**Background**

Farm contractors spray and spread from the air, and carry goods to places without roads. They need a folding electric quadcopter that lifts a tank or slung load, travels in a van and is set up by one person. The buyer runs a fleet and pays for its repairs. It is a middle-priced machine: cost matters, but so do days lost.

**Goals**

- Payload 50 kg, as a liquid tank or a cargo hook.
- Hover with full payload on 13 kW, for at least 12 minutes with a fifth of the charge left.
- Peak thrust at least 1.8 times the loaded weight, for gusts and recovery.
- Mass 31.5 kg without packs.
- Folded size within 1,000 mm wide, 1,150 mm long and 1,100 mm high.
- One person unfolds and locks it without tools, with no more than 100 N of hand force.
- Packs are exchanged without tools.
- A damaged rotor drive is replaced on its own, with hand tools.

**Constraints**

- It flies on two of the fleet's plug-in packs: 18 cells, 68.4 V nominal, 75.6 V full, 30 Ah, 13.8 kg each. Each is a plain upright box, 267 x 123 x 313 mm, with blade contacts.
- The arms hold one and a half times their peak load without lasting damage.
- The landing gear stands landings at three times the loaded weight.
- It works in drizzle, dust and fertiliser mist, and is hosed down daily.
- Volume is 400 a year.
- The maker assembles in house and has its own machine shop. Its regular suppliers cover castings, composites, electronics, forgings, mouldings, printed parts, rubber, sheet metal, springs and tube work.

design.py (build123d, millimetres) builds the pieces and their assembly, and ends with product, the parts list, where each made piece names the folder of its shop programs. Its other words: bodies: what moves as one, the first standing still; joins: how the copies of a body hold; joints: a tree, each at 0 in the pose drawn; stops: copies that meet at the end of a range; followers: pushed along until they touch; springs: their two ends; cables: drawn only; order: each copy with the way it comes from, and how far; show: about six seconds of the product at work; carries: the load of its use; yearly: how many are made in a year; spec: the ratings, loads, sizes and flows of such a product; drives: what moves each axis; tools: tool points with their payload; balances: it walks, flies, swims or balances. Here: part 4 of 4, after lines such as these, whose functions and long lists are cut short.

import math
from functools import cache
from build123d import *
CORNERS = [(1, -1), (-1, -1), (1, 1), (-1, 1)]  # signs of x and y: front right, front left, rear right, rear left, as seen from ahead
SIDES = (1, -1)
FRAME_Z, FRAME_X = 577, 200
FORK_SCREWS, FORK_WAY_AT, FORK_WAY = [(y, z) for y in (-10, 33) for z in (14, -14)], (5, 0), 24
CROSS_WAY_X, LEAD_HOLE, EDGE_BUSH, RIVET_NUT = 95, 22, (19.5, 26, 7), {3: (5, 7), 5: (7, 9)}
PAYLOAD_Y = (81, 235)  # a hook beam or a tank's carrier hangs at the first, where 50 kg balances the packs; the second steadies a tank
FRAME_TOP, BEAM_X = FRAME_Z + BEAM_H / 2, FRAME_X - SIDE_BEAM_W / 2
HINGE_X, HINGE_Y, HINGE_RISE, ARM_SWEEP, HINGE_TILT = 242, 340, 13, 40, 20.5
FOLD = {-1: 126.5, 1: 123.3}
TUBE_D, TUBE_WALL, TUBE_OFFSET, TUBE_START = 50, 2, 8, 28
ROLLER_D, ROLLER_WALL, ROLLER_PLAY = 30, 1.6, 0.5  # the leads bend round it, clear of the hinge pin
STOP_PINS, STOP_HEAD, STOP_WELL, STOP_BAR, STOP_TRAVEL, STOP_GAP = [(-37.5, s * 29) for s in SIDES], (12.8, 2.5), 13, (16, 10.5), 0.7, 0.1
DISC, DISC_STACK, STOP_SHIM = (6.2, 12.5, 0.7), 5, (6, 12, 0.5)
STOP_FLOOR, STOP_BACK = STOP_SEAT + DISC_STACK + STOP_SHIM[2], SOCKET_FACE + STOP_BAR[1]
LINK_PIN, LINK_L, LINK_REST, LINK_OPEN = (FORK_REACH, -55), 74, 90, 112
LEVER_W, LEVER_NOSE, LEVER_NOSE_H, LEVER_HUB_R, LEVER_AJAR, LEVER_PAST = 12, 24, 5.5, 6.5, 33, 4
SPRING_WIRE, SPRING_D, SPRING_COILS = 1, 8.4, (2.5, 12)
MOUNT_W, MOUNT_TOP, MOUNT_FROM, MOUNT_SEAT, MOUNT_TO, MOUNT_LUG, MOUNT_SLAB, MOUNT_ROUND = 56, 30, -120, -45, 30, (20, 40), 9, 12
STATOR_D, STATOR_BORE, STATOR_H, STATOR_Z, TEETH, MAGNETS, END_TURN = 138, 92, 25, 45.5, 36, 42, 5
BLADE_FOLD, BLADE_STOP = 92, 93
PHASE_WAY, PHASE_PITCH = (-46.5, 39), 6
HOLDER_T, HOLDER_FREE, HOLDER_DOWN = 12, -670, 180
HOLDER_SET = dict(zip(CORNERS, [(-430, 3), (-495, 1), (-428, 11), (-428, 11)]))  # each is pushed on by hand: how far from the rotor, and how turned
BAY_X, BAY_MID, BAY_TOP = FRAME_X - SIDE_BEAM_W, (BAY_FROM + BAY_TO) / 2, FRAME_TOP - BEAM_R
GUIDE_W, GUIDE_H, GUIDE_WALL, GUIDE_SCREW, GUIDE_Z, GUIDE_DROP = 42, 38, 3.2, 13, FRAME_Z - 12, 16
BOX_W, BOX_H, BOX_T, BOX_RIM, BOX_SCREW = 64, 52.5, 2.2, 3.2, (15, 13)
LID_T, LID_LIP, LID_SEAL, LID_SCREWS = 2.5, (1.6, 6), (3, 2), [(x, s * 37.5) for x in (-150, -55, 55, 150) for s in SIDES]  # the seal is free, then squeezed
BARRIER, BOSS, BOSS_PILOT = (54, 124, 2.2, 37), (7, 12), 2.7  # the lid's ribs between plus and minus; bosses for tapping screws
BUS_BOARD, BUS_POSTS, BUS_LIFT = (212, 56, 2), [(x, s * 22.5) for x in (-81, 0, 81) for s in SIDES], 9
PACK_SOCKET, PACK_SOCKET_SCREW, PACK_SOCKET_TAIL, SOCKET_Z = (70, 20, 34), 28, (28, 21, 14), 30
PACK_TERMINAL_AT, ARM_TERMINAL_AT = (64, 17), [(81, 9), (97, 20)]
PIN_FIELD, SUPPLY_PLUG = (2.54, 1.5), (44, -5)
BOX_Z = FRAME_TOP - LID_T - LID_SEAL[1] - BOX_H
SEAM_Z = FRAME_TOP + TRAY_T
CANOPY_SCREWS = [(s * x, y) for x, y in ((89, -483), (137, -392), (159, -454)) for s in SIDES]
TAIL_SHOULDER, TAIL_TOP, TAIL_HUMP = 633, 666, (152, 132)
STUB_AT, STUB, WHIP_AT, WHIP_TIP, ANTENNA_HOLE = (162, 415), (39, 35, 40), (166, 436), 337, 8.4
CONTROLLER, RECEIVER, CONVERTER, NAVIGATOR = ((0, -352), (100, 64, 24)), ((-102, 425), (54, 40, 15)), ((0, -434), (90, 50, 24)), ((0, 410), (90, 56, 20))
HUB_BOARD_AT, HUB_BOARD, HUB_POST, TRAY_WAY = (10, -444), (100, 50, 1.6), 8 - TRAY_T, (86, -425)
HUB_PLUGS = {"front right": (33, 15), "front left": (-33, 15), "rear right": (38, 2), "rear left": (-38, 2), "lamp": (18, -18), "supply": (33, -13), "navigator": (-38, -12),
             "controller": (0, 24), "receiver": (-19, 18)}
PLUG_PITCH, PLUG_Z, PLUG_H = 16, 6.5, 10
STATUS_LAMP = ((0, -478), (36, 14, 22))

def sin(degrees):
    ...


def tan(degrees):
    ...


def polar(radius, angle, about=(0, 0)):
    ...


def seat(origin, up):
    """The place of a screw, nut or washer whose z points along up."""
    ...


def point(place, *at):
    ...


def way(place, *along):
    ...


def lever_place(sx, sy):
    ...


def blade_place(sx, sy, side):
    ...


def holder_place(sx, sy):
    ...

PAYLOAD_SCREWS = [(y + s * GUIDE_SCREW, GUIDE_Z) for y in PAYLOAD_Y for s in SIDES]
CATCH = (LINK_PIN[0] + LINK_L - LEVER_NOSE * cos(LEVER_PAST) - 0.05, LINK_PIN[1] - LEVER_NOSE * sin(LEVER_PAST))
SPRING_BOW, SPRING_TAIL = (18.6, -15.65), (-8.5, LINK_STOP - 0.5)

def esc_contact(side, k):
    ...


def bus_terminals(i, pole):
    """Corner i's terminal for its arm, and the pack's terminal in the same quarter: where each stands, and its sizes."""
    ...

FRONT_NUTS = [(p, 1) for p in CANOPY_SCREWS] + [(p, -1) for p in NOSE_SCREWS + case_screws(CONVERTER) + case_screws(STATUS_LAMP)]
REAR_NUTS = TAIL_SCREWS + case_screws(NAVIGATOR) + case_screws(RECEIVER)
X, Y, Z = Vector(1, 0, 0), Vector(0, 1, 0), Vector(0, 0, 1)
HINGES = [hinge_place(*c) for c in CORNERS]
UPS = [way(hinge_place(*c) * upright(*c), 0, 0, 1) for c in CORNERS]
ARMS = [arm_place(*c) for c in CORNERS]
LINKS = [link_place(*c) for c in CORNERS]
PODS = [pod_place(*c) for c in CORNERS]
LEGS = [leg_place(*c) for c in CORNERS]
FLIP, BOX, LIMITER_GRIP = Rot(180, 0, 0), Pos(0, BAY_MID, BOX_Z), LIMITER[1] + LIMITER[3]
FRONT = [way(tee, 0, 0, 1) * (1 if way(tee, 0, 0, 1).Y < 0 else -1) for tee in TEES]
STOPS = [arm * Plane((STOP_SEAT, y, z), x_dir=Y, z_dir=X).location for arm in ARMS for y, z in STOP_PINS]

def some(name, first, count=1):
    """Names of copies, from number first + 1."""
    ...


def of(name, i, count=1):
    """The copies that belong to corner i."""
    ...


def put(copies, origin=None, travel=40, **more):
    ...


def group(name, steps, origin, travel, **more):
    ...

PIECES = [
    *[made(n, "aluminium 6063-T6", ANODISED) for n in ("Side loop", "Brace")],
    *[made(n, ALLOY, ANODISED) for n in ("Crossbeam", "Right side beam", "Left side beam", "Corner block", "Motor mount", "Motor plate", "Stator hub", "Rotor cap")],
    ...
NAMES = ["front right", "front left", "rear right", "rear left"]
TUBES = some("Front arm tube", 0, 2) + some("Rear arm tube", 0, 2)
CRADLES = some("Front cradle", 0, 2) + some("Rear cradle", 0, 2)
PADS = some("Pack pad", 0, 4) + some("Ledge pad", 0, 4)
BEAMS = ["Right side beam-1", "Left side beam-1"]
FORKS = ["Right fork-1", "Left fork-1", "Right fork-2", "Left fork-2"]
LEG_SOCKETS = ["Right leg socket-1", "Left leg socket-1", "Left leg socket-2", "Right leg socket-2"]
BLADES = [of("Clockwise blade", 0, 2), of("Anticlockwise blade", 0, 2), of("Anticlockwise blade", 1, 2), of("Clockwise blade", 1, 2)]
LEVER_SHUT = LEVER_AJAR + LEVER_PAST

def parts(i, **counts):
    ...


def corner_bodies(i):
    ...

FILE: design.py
def corner_joints(i):
    n, (sx, sy), pin, axis = NAMES[i], CORNERS[i], way(HINGES[i], 0, 0, 1), way(PODS[i], 0, 0, 1)
    swung = lambda short: {name: angle for k in {i % 2, i} for name, angle in ((f"{NAMES[k]} link", -LINK_OPEN), (f"{NAMES[k]} fold", short - FOLD[CORNERS[k][1]]))}
    ready, way_clear = {**swung(0), f"{n} holder.turn": HOLDER_DOWN}, {f"{NAMES[i - 2]} link": -LINK_OPEN, f"{NAMES[i - 2]} fold": -ARM_SWEEP} if sy > 0 else {}
    hinge = lambda name, on, moves, at, about, **more: {"name": f"{n} {name}", "type": "hinge", "on": on, "moves": f"{n} {moves}", "at": at, "axis": about, **more}
    return [hinge("fold", "frame", "arm", HINGES[i].position, pin, range=[-FOLD[sy], 0], holds_by=[CRADLES[i], TUBES[i]], after={f"{n} link": -LINK_OPEN, **way_clear}),
            *[{"name": f"{n} stop {k + 1}", "type": "slide", "on": f"{n} arm", "moves": f"{n} stop {k + 1}", "at": STOPS[2 * i + k].position, "axis": way(ARMS[i], 1, 0), "range": [0, STOP_TRAVEL]}
              for k in range(2)],
            hinge("link", "frame", "link", LINKS[i].position, pin, range=[-LINK_OPEN, 0]),
            hinge("lever", f"{n} link", "lever", lever_place(sx, sy).position, pin, range=[0, LEVER_SHUT], holds_by=parts(i, Wave_washer=1, Latch_lever=1)),
            hinge("rotor", f"{n} arm", "rotor", PODS[i].position, axis, after={**ready, **spread(i)}),
            *[hinge(f"blade {k + 1}", f"{n} rotor", f"blade {k + 1}", blade_place(sx, sy, s).position, axis, after=ready,
                    range=sorted([s * (BLADE_STOP - BLADE_FOLD), -s * (BLADE_STOP + BLADE_FOLD)]), holds_by=[of("Blade washer", i, 4)[k + 2], BLADES[i][k]]) for k, s in enumerate(SIDES)],
            {"name": f"{n} holder", "type": "turn-slide", "on": f"{n} arm", "moves": f"{n} holder", "at": holder_place(sx, sy).position, "axis": way(PODS[i], -1, 0), "comes_out": True,
             "range": {"slide": [0, holder_travel(i)], "turn": [0, HOLDER_DOWN]}, "after": {**swung(ARM_SWEEP), f"{n} holder.slide": holder_travel(i)}, "holds_by": [f"Blade holder-{i + 1}", TUBES[i]]}]


def holder_travel(i):
    """How far a holder is pushed along the tube to free the blade tips."""
    return HOLDER_SET[CORNERS[i]][0] - HOLDER_FREE


def spread(i):
    return {f"{NAMES[i]} blade {k + 1}": -s * BLADE_FOLD for k, s in enumerate(SIDES)}


def corner_stops(i):
    n, link, lever = NAMES[i], f"Latch link-{i + 1}", f"Latch lever-{i + 1}"
    stops = [("fold", -FOLD[CORNERS[i][1]], f"Tube socket-{i + 1}", FORKS[i]), ("fold", 0, TUBES[i], CRADLES[i]), ("link", 0, link, FORKS[i]), ("link", -LINK_OPEN, link, FORKS[i]),
             ("lever", LEVER_SHUT, lever, link), ("lever", 0, lever, link)]
    return [{"joint": f"{n} {joint}", "at": at, "between": pair} for joint, at, *pair in stops]


def corner_joins(i):
    socket, hub, cap = parts(i, Tube_socket=1, Stator_hub=1, Rotor_cap=1)
    loop = f"Side loop-{i % 2 + 1}"
    return [*[[f"Corner block-{i + 1}", beam, "glue"] for beam in (f"Crossbeam-{i // 2 + 1}", BEAMS[i % 2])], *[[bush, blade, "glue"] for bush, blade in zip(of("Blade bush", i, 2), BLADES[i])],
            *[[copy, socket, "press"] for copy in parts(i, Hinge_bush=2, Catch_pin=1)], [socket, TUBES[i], "clamp"], [f"Motor mount-{i + 1}", TUBES[i], "clamp"], [f"Stator-{i + 1}", hub, "glue"],
            *[[ring, hub, "press"] for ring in of("Bearing outer ring", i, 2)], [f"Magnet ring-{i + 1}", cap, "glue"], [f"Rotor shaft-{i + 1}", cap, "press"],
            [f"Tee clamp-{i + 1}", loop, "clamp"], [f"Foot collar-{i + 1}", loop, "clamp"], [LEG_SOCKETS[i], loop, "clamp"], [f"Foot pad-{i + 1}", f"Foot collar-{i + 1}", "glue"],
            *[[copy, host, "press"] for name, count, host in (("Fork dowel", 2, FORKS[i]), ("Cradle sleeve", 2, CRADLES[i]), ("Flange sleeve", 3, LEG_SOCKETS[i]), ("Flange nut", 1, LEG_SOCKETS[i]),
                                                             ("Guide sleeve", 2, f"Pack guide-{i + 1}"), ("Box sleeve", 1, "Power box-1")) for copy in of(name, i, count)],
            [f"Pack strap-{i % 2 + 1}", f"Pack guide-{i + 1}", "tie"],
            *([[f"Strap-{i + 1}", TUBES[i], "tie"]] if i < 2 else [])]  # a strap is shut by its buckle and its hooks and loops


def frame_joins():
    pressed = [(some("Front tray nut", 0, len(FRONT_NUTS)) + some("Standoff", 0, 4) + some("Tray bush", 0, 3), "Front tray-1"), (some("Rear tray nut", 0, len(REAR_NUTS)) + ["Tray bush-4"], "Rear tray-1"),
               (some("Box bush", 0, 2), "Power box-1")]
    return [["Lamp lens-1", "Nose-1", "glue"], ["Lid seal-1", "Power box-1", "glue"], ["Canopy seal-1", "Front tray-1", "glue"], ["Rear seal-1", "Rear tray-1", "glue"], ["Breather-1", "Front tray-1", "glue"],
            *[[nut, "Crossbeam-1", "crimp"] for nut in some("Crossbeam nut", 0, 2)], *[[pad, host, "glue"] for pad, host in zip(PADS, ["Bay-1"] * 4 + ["Bay wall-1"] * 2 + ["Bay wall-3"] * 2)],
            *[[copy, host, "press"] for copies, host in pressed for copy in copies],
            *[[nut, beam, "crimp"] for k, beam in enumerate(BEAMS) for nut in parts(k, Bay_nut=6, Payload_nut=4, Cradle_nut=4)]]


def arm_steps(i):
    out, side, up, pin = way(PODS[i], 1, 0), way(PODS[i], 0, 1), way(PODS[i], 0, 0, 1), way(HINGES[i], 0, 0, 1)
    one = lambda name: of(name, i)
    lower, upper = zip(of("Bearing outer ring", i, 2), of("Bearing inner ring", i, 2))
    rotor = [put(one("Rotor cap")), put(one("Rotor shaft"), up, 70), put(one("Magnet ring"), -up, 60)]
    motor = [put(one("Stator hub")), put(one("Stator") + one("Winding"), up, 45), put(list(lower), -up), put(one("Bearing spacer"), up, 45), put(list(upper), up),
             *group(f"rotor {i + 1}", rotor, up, 60), put(one("Shaft retainer"), -up), put(of("Retainer screw", i, 2), -up)]
    pod = [put(one("Motor mount")), put(one("Motor plate"), up), *group(f"motor {i + 1}", motor, up, 30), put(of("Hub screw", i, 4), -up, 60),
           put(one("Speed controller") + one("Position lamp"), up, 70), put(of("Lamp screw", i, 2), -out, 20), put(of("Controller screw", i, 4), -up, 80)]
    socket = [put(one("Tube socket")), put(one("Lead roller"), -out, 40), *[put([bush], pin * s, 25) for bush, s in zip(of("Hinge bush", i, 2), SIDES)],
              *[put(of(name, i, 2), -out, 70) for name in ("Stop shim", "Stop spring", "Stop pin")], put(of("Stop clip", i, 2), way(ARMS[i], 0, -1), 15)]
    return [put([TUBES[i]]), *group(f"pod {i + 1}", pod, out, 90), put(one("Mount bolt"), side, 80), put(one("Mount nut"), -side, 20), put(of("Mount screw", i, 3), -side),
            put(one("Left guard"), side, 100), put(one("Right guard"), -side, 100),
            *[put(of("Guard screw", i, 4)[k:k + 2], side * s, 80) for k, s in zip((0, 2), SIDES)],
            put(one("Blade clamp"), up), put(of("Clamp screw", i, 4), up, 50), put(of("Blade sleeve", i, 2), up), put(of("Blade washer", i, 4)[:2], up),
            *[step for k in (0, 1)[::-CORNERS[i][0] * CORNERS[i][1]] for step in group(f"blade {2 * i + k + 1}", [put([BLADES[i][k]]), put(of("Blade bush", 2 * i + k), up, 20)], up, 60)],
            put(of("Blade washer", i, 4)[2:], up), put(of("Blade spring", i, 2), up), put(one("Blade bridge"), up),
            put(of("Bolt washer", i, 2), up), put(of("Blade bolt", i, 2), up, 50), put(one("Blade holder"), -out, 330), *([put(one("Strap"), -out, 260)] if i < 2 else []),
            *group(f"socket {i + 1}", socket, -out, 80), put(one("Cross bolt"), UPS[i], 80), put(one("Cross nut"), -UPS[i], 20), put(of("Socket screw", i, 2), -pin, 50), put(one("Catch pin"), pin, 30)]


def hinge_steps(i):
    up, one, clips = UPS[i], lambda name: of(name, i), of("Clip", i, 2)
    opening = way(seat((0, 0, 0), -up), -1, 0)
    latch = [put(one("Latch link")), put(one("Latch lever"), way(LINKS[i], 1, 0), 50), put(one("Wave washer"), way(LINKS[i], 1, 0), 25), put(one("Lever pin"), up, 40), put(clips[1:], opening, 15)]
    return [*group(f"arm {i + 1}", arm_steps(i), way(ARMS[i], 0, -1), 220), put(one("Hinge pin"), up, 100), put(one("Hinge washer"), -up, 25), put(one("Hinge nut"), -up, 25),
            put(one("Latch spring"), way(LINKS[i], -1, -1), 40), *group(f"latch {i + 1}", latch, way(LINKS[i], 1, 0), 25), put(one("Link pin"), up, 60), put(clips[:1], opening, 15)]


def end_frame_steps(k):
    """A crossbeam with its two corners and forks: 0 the front one, 1 the rear."""
    steps = [put(of("Crossbeam", k)), *([] if k else [put(some("Crossbeam nut", 0, 2), Z, 15)])]
    for i, sx in zip((2 * k, 2 * k + 1), SIDES):
        steps += group(f"corner {i + 1}", [put([FORKS[i]]), put(of("Fork dowel", i, 2), X * -sx, 15), put(of("Corner block", i), X * -sx), put(of("Fork screw", i, 4), X * -sx, 110)], X * sx, 50)
    return steps + [put(of("Crossbeam screw", k, 8), -Z, 20)]


def gear_steps():
    up = [way(leg, 0, 0, 1) for leg in LEGS]
    loop = lambda k: [put(of("Side loop", k)), put(of("Foot collar", k + 2) + of("Foot collar", k), along=f"Side loop-{k + 1}"), *[put(of("Tee clamp", i), up[i], 310) for i in (k, k + 2)]]
    steps = [*loop(0), put(some("Brace", 0, 2), -X, 60), *group("left loop", loop(1), -X, 60), *[put(of("Collar screw", k), path=[X * -40, Y * s * 200]) for k, s in ((0, -1), (2, 1))], put(of("Collar screw", 1) + of("Collar screw", 3), -X, 25), put(some("Collar nut", 0, 4), X, 20),
             put(some("Foot pad", 0, 4), -Z, 15)]
    for i, (sx, sy) in enumerate(CORNERS):
        out, socket = way(LEGS[i], 0, -sx * sy), [put([LEG_SOCKETS[i]]), put(of("Flange sleeve", i, 3), -Z, 12),
                                                      put(of("Flange nut", i), path=[Z * -6, Y * sy * 30])]
        steps += [put(parts(i, Tee_screw=2, Brace_bolt=1), FRONT[i], 45), put(of("Tee nut", i, 3), -FRONT[i], 20), *group(f"leg socket {i + 1}", socket, up[i], 70),
                  put(parts(i, Leg_screw=1, Pinch_screw=1), out, 55), put(parts(i, Leg_nut=1, Pinch_nut=1), -out, 12)]
    return steps


def frame_steps():
    sides, above = list(zip((0, 1), SIDES)), len(CANOPY_SCREWS)
    bay = [put(["Bay-1"]), put(some("Bay wall", 0, 3), Z, 220), *[put(of("Rivet", k, 6), X * s, 15) for k, s in sides], put(some("Floor rivet", 0, 12), -Z, 15),
           put(PADS, Z, 220)]
    box = [put(["Power box-1"]), *[put(of("Box sleeve", k, 2), X * -s, 10) for k, s in sides], put(["Bus board-1"], Z, 60), put(some("Bus screw", 0, len(BUS_POSTS)), Z, 50),
           *[step for k, s in sides for step in (put(of("Pack socket", k), Y * s), put(of("Pack socket screw", k, 2), Y * -s, 15))], put(["Lid seal-1"], Z, 10)]
    front = [put(["Front tray-1"]), put(some("Standoff", 0, 4) + some("Front tray nut", 0, above), -Z, 15), put(some("Front tray nut", above, len(FRONT_NUTS) - above), Z, 15),
             put(["Breather-1"], Z, 10), put(["Hub board-1"], Z), put(["Converter-1", "Status lamp-1"], -Z), put(some("Board screw", 0, 4), Z), put(some("Case screw", 0, 4), -Z)]
    rear = [put(["Rear tray-1"]), put(some("Rear tray nut", 0, len(REAR_NUTS)), -Z, 15), put(["Navigator-1", "Receiver-1"], Z), put(some("Case screw", 4, 4), Z),
            put(some("Whip antenna", 0, 2), -Z), put(some("Antenna nut", 2, 2), Z, 20)]
    beam = lambda k, s: group(f"side {k + 1}", [put([BEAMS[k]]), put(parts(k, Bay_nut=6, Payload_nut=4), X * -s, 15), put(of("Cradle nut", k, 4), X * s, 15)], Y, 50)
    guide = lambda k, s: group(f"guide {k + 1}", [put(of("Pack guide", k)), put(of("Guide sleeve", k, 2), X * -s, 8)], Z, 80)
    return [*end_frame_steps(0), *beam(0, 1), *beam(1, -1), *group("rear frame", end_frame_steps(1), Y, 50),
            *[put(of("Side beam screw", k, 16), Z * s, 20) for k, s in sides], *group("landing gear", gear_steps(), -Z, 100), put(some("Flange screw", 0, 12), -Z, 20), *group("bay", bay, -Z, 100),
            *[step for k, s in sides for step in (*guide(2 * k, s), *guide(2 * k + 1, s), put(of("Guide screw", k, 4), X * -s, 50))], put(some("Pack strap", 0, 2), in_place="threaded"),
            *group("power box", box, Z, 70), *[put(parts(k, Box_screw=2, Box_bush=1), X * -s, 20) for k, s in sides],
            *[step for i, (sx, _) in enumerate(CORNERS) for step in (put([CRADLES[i]], X * sx), put(of("Cradle sleeve", i, 2), X * sx, 15), put(of("Cradle screw", i, 2), X * sx, 20))],
            *group("front tray", front, Z, 60), *group("rear tray", rear, Z, 280), put(some("Tray screw", 0, 16) + some("Tray bush", 0, 4), Z, 20), put(some("Corner bolt", 0, 4), Z, 80),
            put(["Flight controller-1", "Canopy seal-1", "Rear seal-1"], Z), put(some("Flight controller screw", 0, 2), Z)]


def closing_steps():
    """Once the arms' leads are drawn in and connected."""
    tail = [put(["Rear cover-1"]), put(some("Stub antenna", 0, 2), Z, 60), put(some("Antenna nut", 0, 2), -Z)]
    return [put(["Power lid-1"], path=[Z * 75, Y * -450]), put(some("Lid screw", 0, len(LID_SCREWS)), Z, 20), *group("nose", [put(["Nose-1"]), put(["Lamp lens-1"], Z, 30)], -Z, 90), put(some("Cover screw", 0, 4), -Z, 80),
            put(["Canopy-1"], Z, 50), put(some("Cover screw", 4, len(CANOPY_SCREWS)) + some("Shoulder screw", 0, 4), Z, 70), *group("tail", tail, Z, 40),
            *[put(some("Cover screw", 4 + len(CANOPY_SCREWS) + k, 2), Z, 70) for k in (0, 2)]]


def everywhere(name, value):
    return {f"{n} {name}": value(i) if callable(value) else value for i, n in enumerate(NAMES)}


# Cables

RED, DARK, LOOM = "red rubber", "black rubber", "grey rubber"
LEAD_D, PACK_LEAD_D, PHASE_D, SIGNAL_D, THIN_D, COAX_D = 6, 8, 5, 4, 3, 2
# Where the leads lie side by side in the corners' bores: outward and upward
POWER_LANES, SIGNAL_LANE, SPARE_LANE, THIN_LANE = {1: (0, 3.1), -1: (0, -3.1)}, (-5.1, 2.1), (-5.1, -2.1), (-3.7, 5.4)
# In an arm they lie one over another: the signal lead's height over the power leads' middle; that middle on a front and a rear roller, and in the pod
SIGNAL_RISE, ROLLER_LANE, POD_LANE, ROLLER_WRAP = 8.2, {-1: -8.5, 1: 5.5}, (-2, -14), (-112, -40)
WAY_Y, BUS_TOP, HUB_TOP_Z = HINGE_Y - FORK_WAY_AT[0], BOX_Z + BOX_T + BUS_LIFT + BUS_BOARD[2], SEAM_Z + HUB_POST + HUB_BOARD[2]
BOX_LANE, BOX_FUNNEL, DECK, UNDER_WAY = 3.3, (BARRIER[1] + 3, 153), SEAM_Z + PLUG_Z, FRAME_TOP - 13


def rounded(d, corners, body="frame"):
    """Points and directions along corners that are rounded at over three diameters."""
    points = [Vector(p) for p in corners]
    through = [[body, points[0], (points[1] - points[0]).normalized()]]
    for a, b, c in zip(points, points[1:], points[2:]):
        u, v = (b - a).normalized(), (c - b).normalized()
        half = u.get_angle(v) / 2
        reach = max(3.15 * d * tan(half), min(12 * tan(half), (b - a).length / 2.5, (c - b).length / 2.5), 1)
        through += [[body, b - u * reach, u], [body, b + v * reach, v]]
    return through + [[body, points[-1], (points[-1] - points[-2]).normalized()]]


def lead(d, finish, corners, body="frame", onward=()):
    return {"d": d, "finish": finish, "through": [*rounded(d, corners, body), *onward]}


def along_arm(i, d, rise, contact):
    """Round the outside of the roller, along the tube, and back under the motor into the controller's socket. Folded it lies longest; opened it has 40 mm of slack."""
    r, lane, (y, z), (x1, y1) = (ROLLER_D + d) / 2, UPS[i] * (ROLLER_LANE[CORNERS[i][1]] + rise), POD_LANE, esc_contact(1, contact)
    in_tube = [point(ARMS[i], x, -TUBE_OFFSET - 8) + lane for x in (STOP_BACK, 200)]
    in_pod = [point(PODS[i], *p) for p in [*[(u, v, z + rise) for u, v in ((-200, y), (MOUNT_SEAT + 23, y), (MOUNT_SEAT + 23, y1), (x1, y1))], (x1, y1, MOUNT_TOP)]]
    return [["frame", point(HINGES[i], *polar(r, a)) + lane, way(HINGES[i], *polar(1, a + 90))] for a in ROLLER_WRAP] + rounded(d, in_tube + in_pod, f"{NAMES[i]} arm")


def in_beam(sx, lane, *places):
    return [(sx * (BEAM_X + lane[0]), y, FRAME_Z + lane[1]) for y in places]


def power_lead(i, pole):
    (sx, sy), lane, ((x, y), _, _, height) = CORNERS[i], POWER_LANES[pole], bus_terminals(i, pole)[0]
    inlet, z = BAY_MID + sy * BOX_LANE, FRAME_Z + lane[1]
    in_box = [(at, BAY_MID + y, BUS_TOP + height + 2) for at in (x, sx * (BARRIER[1] - 14))] + [(sx * BOX_FUNNEL[0], BAY_MID + y, z), (sx * BOX_FUNNEL[1], inlet, z)]
    corners = in_box + in_beam(sx, lane, inlet, sy * WAY_Y) + [(sx * (FRAME_X + 14), sy * WAY_Y, z)]
    return lead(LEAD_D, RED if pole > 0 else DARK, corners, onward=along_arm(i, LEAD_D, lane[1], 0 if pole > 0 else 1))


def phase_lead(i, k):
    (x, y), (x1, y1), z = PHASE_WAY, esc_contact(-1, k), -8 - PHASE_PITCH * (k % 2)
    start = (x, (1 - k) * PHASE_PITCH - y)
    return lead(PHASE_D, DARK, [point(PODS[i], *p) for p in ((*start, STATOR_Z - END_TURN), (*start, z), (x1, y1, z), (x1, y1, MOUNT_TOP))], f"{NAMES[i]} arm")


def from_hub(plug, z):
    x, y = (a + b for a, b in zip(HUB_BOARD_AT, HUB_PLUGS[plug]))
    return [(x, y, HUB_TOP_Z + PLUG_H), (x, y, z)]


def down_crossbeam(sx, y, top, lane):
    """Through the tray into the crossbeam."""
    return [(sx * (CROSS_WAY_X + lane[1]), y, z) for z in (top, FRAME_Z + lane[1])]


def to_the_rear(sx, lane, top):
    """From the hub's side down into the frame, and along the side beam over the power leads."""
    y = -WAY_Y - lane[0] + SIGNAL_LANE[0]
    over = [(sx * (BEAM_X + lane[0]), BAY_MID + at, FRAME_Z + lane[1] + rise) for at, rise in ((-110, 0), (-40, 21), (40, 21), (110, 0))]
    return down_crossbeam(sx, y, top, lane) + in_beam(sx, lane, y) + over


def signal_lead(i):
    (sx, sy), top, outside = CORNERS[i], 644.5 + 4.5 * (i // 2), WAY_Y - SIGNAL_LANE[0]
    frame = down_crossbeam(sx, -outside, top, SIGNAL_LANE) if sy < 0 else to_the_rear(sx, SIGNAL_LANE, top) + in_beam(sx, SIGNAL_LANE, outside)
    in_fork = [(sx * (FRAME_X + x), sy * outside, FRAME_Z + z) for x, z in ((-3, SIGNAL_LANE[1]), (13, 6))]
    return lead(SIGNAL_D, LOOM, from_hub(NAMES[i], top) + frame + in_fork, onward=along_arm(i, SIGNAL_D, SIGNAL_RISE, 2))


def socket_of(unit, k):
    """In the front of a unit that stands on a tray, k pitches from its middle."""
    (x, y), (_, width, _) = unit
    return x + k * PLUG_PITCH, y - width / 2 + 3, DECK


def under_tray(unit, x, lane, y):
    """From a unit under the front tray to the hole in it."""
    (wx, wy), z = TRAY_WAY, FRAME_TOP - PLUG_Z
    return [(x, unit[0][1] + unit[1][1] / 2 - 3, z), (x, y, z), (wx + lane, y, UNDER_WAY), (wx + lane, wy, UNDER_WAY)]


def supply_leads():
    (wx, wy), (x, y), inlet, over = TRAY_WAY, SUPPLY_PLUG, BAY_MID - 7, SEAM_Z + 16
    in_box = [(x, BAY_MID + y, BUS_TOP + 11), (x, BAY_MID + y, 594), (100, BAY_MID - 26, 594), (BOX_FUNNEL[0] + 1, BAY_MID - 26, FRAME_Z), (BOX_FUNNEL[1] + 2, inlet, FRAME_Z)]
    in_frame = in_beam(1, (SPARE_LANE[0], 0), inlet) + in_beam(1, SPARE_LANE, inlet - 60, -WAY_Y) + down_crossbeam(1, -WAY_Y, over, SPARE_LANE)[::-1]
    lamp = [(0, STATUS_LAMP[0][1] + 4, FRAME_TOP - PLUG_Z), (0, -464, FRAME_TOP - PLUG_Z), (wx, -464, UNDER_WAY), (wx, wy - 5, UNDER_WAY), (wx, wy - 5, 636.5), (60, -466, 636.5)]
    return [lead(THIN_D, DARK, in_box + in_frame + [(wx + 3, wy, over)] + under_tray(CONVERTER, -PLUG_PITCH / 2, 3, -390)[::-1]),
            lead(SIGNAL_D, DARK, under_tray(CONVERTER, PLUG_PITCH / 2, -3, -396) + [(wx - 3, wy, 640)] + from_hub("supply", 640)[::-1]), lead(THIN_D, LOOM, lamp + from_hub("lamp", 636.5)[::-1])]


def avionics_leads():
    (hx, hy), face, edge = HUB_BOARD_AT, socket_of(CONTROLLER, 1)[1], HUB_TOP_Z + 2.4
    to_rear_tray = lambda lane, top, y, over: to_the_rear(-1, lane, top) + in_beam(-1, lane, y) + down_crossbeam(-1, y, over, lane)[::-1]
    into = lambda socket, y: [(socket[0], y, DECK), socket]
    stub = lambda s: [*into(socket_of(NAVIGATOR, s), 376)[::-1], (s * 120, 376, DECK), (s * STUB_AT[0], STUB_AT[1], DECK - 3), (s * STUB_AT[0], STUB_AT[1], TAIL_SHOULDER - 14)]
    whip = lambda s, y, *via: [*into(socket_of(RECEIVER, s), y)[::-1], *via, *[(s * WHIP_AT[0], WHIP_AT[1], z) for z in (TAIL_SHOULDER - 6, FRAME_TOP + 13)]]
    high = TAIL_SHOULDER + 5
    return [lead(1.2, LOOM, [(hx, hy + HUB_PLUGS["controller"][1], edge), (hx, face - 24, edge), *into(socket_of(CONTROLLER, 1), face - 12)]),
            lead(SIGNAL_D, LOOM, from_hub("navigator", 640) + to_rear_tray(SPARE_LANE, 640, WAY_Y, 632) + [(-50, WAY_Y, 632)] + into(socket_of(NAVIGATOR, 0), WAY_Y + 10)),
            lead(THIN_D, LOOM, from_hub("receiver", 653) + to_rear_tray(THIN_LANE, 653, WAY_Y + 2.5, 622) + [(RECEIVER[0][0], 365, 622)] + into(socket_of(RECEIVER, 0), 390)),
            *[lead(COAX_D, DARK, stub(s)) for s in SIDES], lead(COAX_D, DARK, whip(-1, 394, (-140, 394, DECK), (-142, 428, TAIL_SHOULDER - 6))),
            lead(COAX_D, DARK, whip(1, 394, (-66, 394, DECK), (-50, 400, high), (60, 420, high), (115, 430, TAIL_SHOULDER - 6)))]


CABLES = [
    *[lead(PACK_LEAD_D, RED if sx * sy < 0 else DARK, [point(BOX, sx * x, sy * PACK_TERMINAL_AT[1], SOCKET_Z) for x in (PACK_SOCKET_TAIL[0] / 2, PACK_TERMINAL_AT[0])]) for sx, sy in CORNERS],
    *[power_lead(i, pole) for i in range(4) for pole in SIDES],
    *[signal_lead(i) for i in range(4)],
    *[phase_lead(i, k) for i in range(4) for k in range(3)],
    *supply_leads(),
    *avionics_leads(),
]


def unfolding(side):
    both, front = (side, side + 2), NAMES[side]
    each = lambda name, value: {f"{NAMES[i]} {name}": value(i) if callable(value) else value for i in both}
    moves = [({f"{front} fold": -ARM_SWEEP}, 0.3), (each("fold", lambda i: ARM_SWEEP - FOLD[CORNERS[i][1]]), 0.5), (each("holder.slide", holder_travel), 0.15), (each("holder.turn", HOLDER_DOWN), 0.15),
             ({**each("holder.slide", 0), **each("fold", lambda i: -FOLD[CORNERS[i][1]])}, 0.3)]
    return [{"move": move, "seconds": seconds} for move, seconds in moves]


def latching(short):
    """The lever so many degrees short of its dead centre, with its horn on the catch pin."""
    reach, bearing = math.dist(CATCH, LINK_PIN), math.degrees(math.atan2(CATCH[1] - LINK_PIN[1], CATCH[0] - LINK_PIN[0]))
    link = bearing + short - math.degrees(math.asin(LINK_L * sin(short) / reach))
    return {"move": {**everywhere("link", link - LINK_REST), **everywhere("lever", LEVER_AJAR - short)}, "seconds": 0.15}


product = {
    "name": "Folding heavy-lift quadcopter",
    "yearly": 400,
    "pieces": {name: piece for entry in PIECES for name, piece in entry.items()},
    "bodies": {"frame": ["Crossbeam-1"], **{name: copies for i in range(4) for name, copies in corner_bodies(i).items()}},
    "joins": [join for i in range(4) for join in corner_joins(i)] + frame_joins(),
    "joints": [joint for i in range(4) for joint in corner_joints(i)],
    "stops": [stop for i in range(4) for stop in corner_stops(i)],
    "springs": [{"copy": f"Latch spring-{i + 1}", "from": ["frame", point(LINKS[i], *SPRING_TAIL, SPRING_COILS[1] - 1)], "to": [f"{n} link", point(LINKS[i], *SPRING_BOW)]} for i, n in enumerate(NAMES)]
    + [{"copy": f"Stop spring-{k + 1}", "from": [f"{NAMES[k // 2]} stop {k % 2 + 1}", place.position], "to": [f"{NAMES[k // 2]} arm", point(place, 0, 0, DISC_STACK)]} for k, place in enumerate(STOPS)],
    "followers": [{"joint": f"{NAMES[k // 2]} stop {k % 2 + 1}", "between": [f"Stop pin-{k + 1}", FORKS[k // 2]], "toward": -1} for k in range(len(STOPS))],
    "drives": [{"joint": f"{n} rotor", "by": parts(i, Stator=1, Magnet_ring=1), "rated": 18, "peak": 40, "speed": 13800} for i, n in enumerate(NAMES)],
    "tools": [{"on": "Payload nut-1", "at": [0, PAYLOAD_Y[0], GUIDE_Z], "payload_kg": 50}],  # with it and the packs the centre of mass lies midway between the rotors
    "balances": True,
    # Pack rail, 68.4 V (75.6 V full): two 18-cell packs in parallel, each by its socket and two 25 mm2 leads, 50 long with their lugs, to 350 A terminals on the bus board. 190 A in loaded hover, 560 A for seconds.
    # The packs are not fitted. Each is a plain box with its own fuse, cell protection and thermistors, held down by its strap, and lifts out by its handle with the arms open.
    # Each motor: three 8 mm2 phase leads with a keyed plug to its speed controller, which senses the rotor from them; there is no encoder or brake, and the rotor's fan cools it.
    # Each speed controller with its lamp: two 8 mm2 silicone leads from 240 and 180 A terminals on the bus board (48 A in hover, 140 A for seconds), and CAN and PWM from a latching plug on the hub board.
    # These three end in one keyed plug behind the guard, so that a pod comes off alone. They are drawn in with draw cords, before their contacts are snapped into the plug, and wear a braided sleeve through corner and hinge.
    # 12 V rail, 5 A: the converter, fed by the bus board's 2 A fuse, which breaks 10 kA at 250 V DC. The hub board passes it to the flight controller, through a diode and with a store of its own,
    # and makes 5 V, 0.3 A from that for the receiver, whose lead has five cores: supply, SBUS and the telemetry pair; navigator and status lamp each have their own fuse and a four-core lead.
    # The stubs reach the navigator and the whips the receiver by coaxial leads. There is no stop button: the radio's disarm switch cuts all four drives, and pulling the packs isolates the craft.
    # Both boards are varnished, and each grommet is filled with neutral silicone once its leads are in. Each cable is drawn to its terminal or socket, without its lug or plug
    "cables": CABLES,
    "order": [*frame_steps(), *[step for i in (2, 3, 0, 1) for step in hinge_steps(i)], *closing_steps()],
    # The crew unfolds one side and then the other: with only the front pair open, or only the rear pair, the craft stands, but a hard push could tip it.
    "show": [{"move": everywhere("link", -LINK_OPEN), "seconds": 0.3},
             *unfolding(0),
             *unfolding(1),
             *[latching(short) for short in (24, 12, -LEVER_PAST)],
             {"move": {name: angle for i in range(4) for name, angle in spread(i).items()}, "seconds": 0.5},
             {"light": True, "seconds": 0.1},
             {"move": everywhere("rotor", lambda i: 1080 * CORNERS[i][0] * CORNERS[i][1]), "seconds": 2, "steady": True}],
    "carries": [{"on": PADS, "newtons": 270}, {"on": some("Payload nut", 0, 2) + some("Payload nut", len(PAYLOAD_SCREWS), 2), "newtons": 490}],
    "spec": {"grams": 31500, "volts": 68.4, "watts": 13000},
}
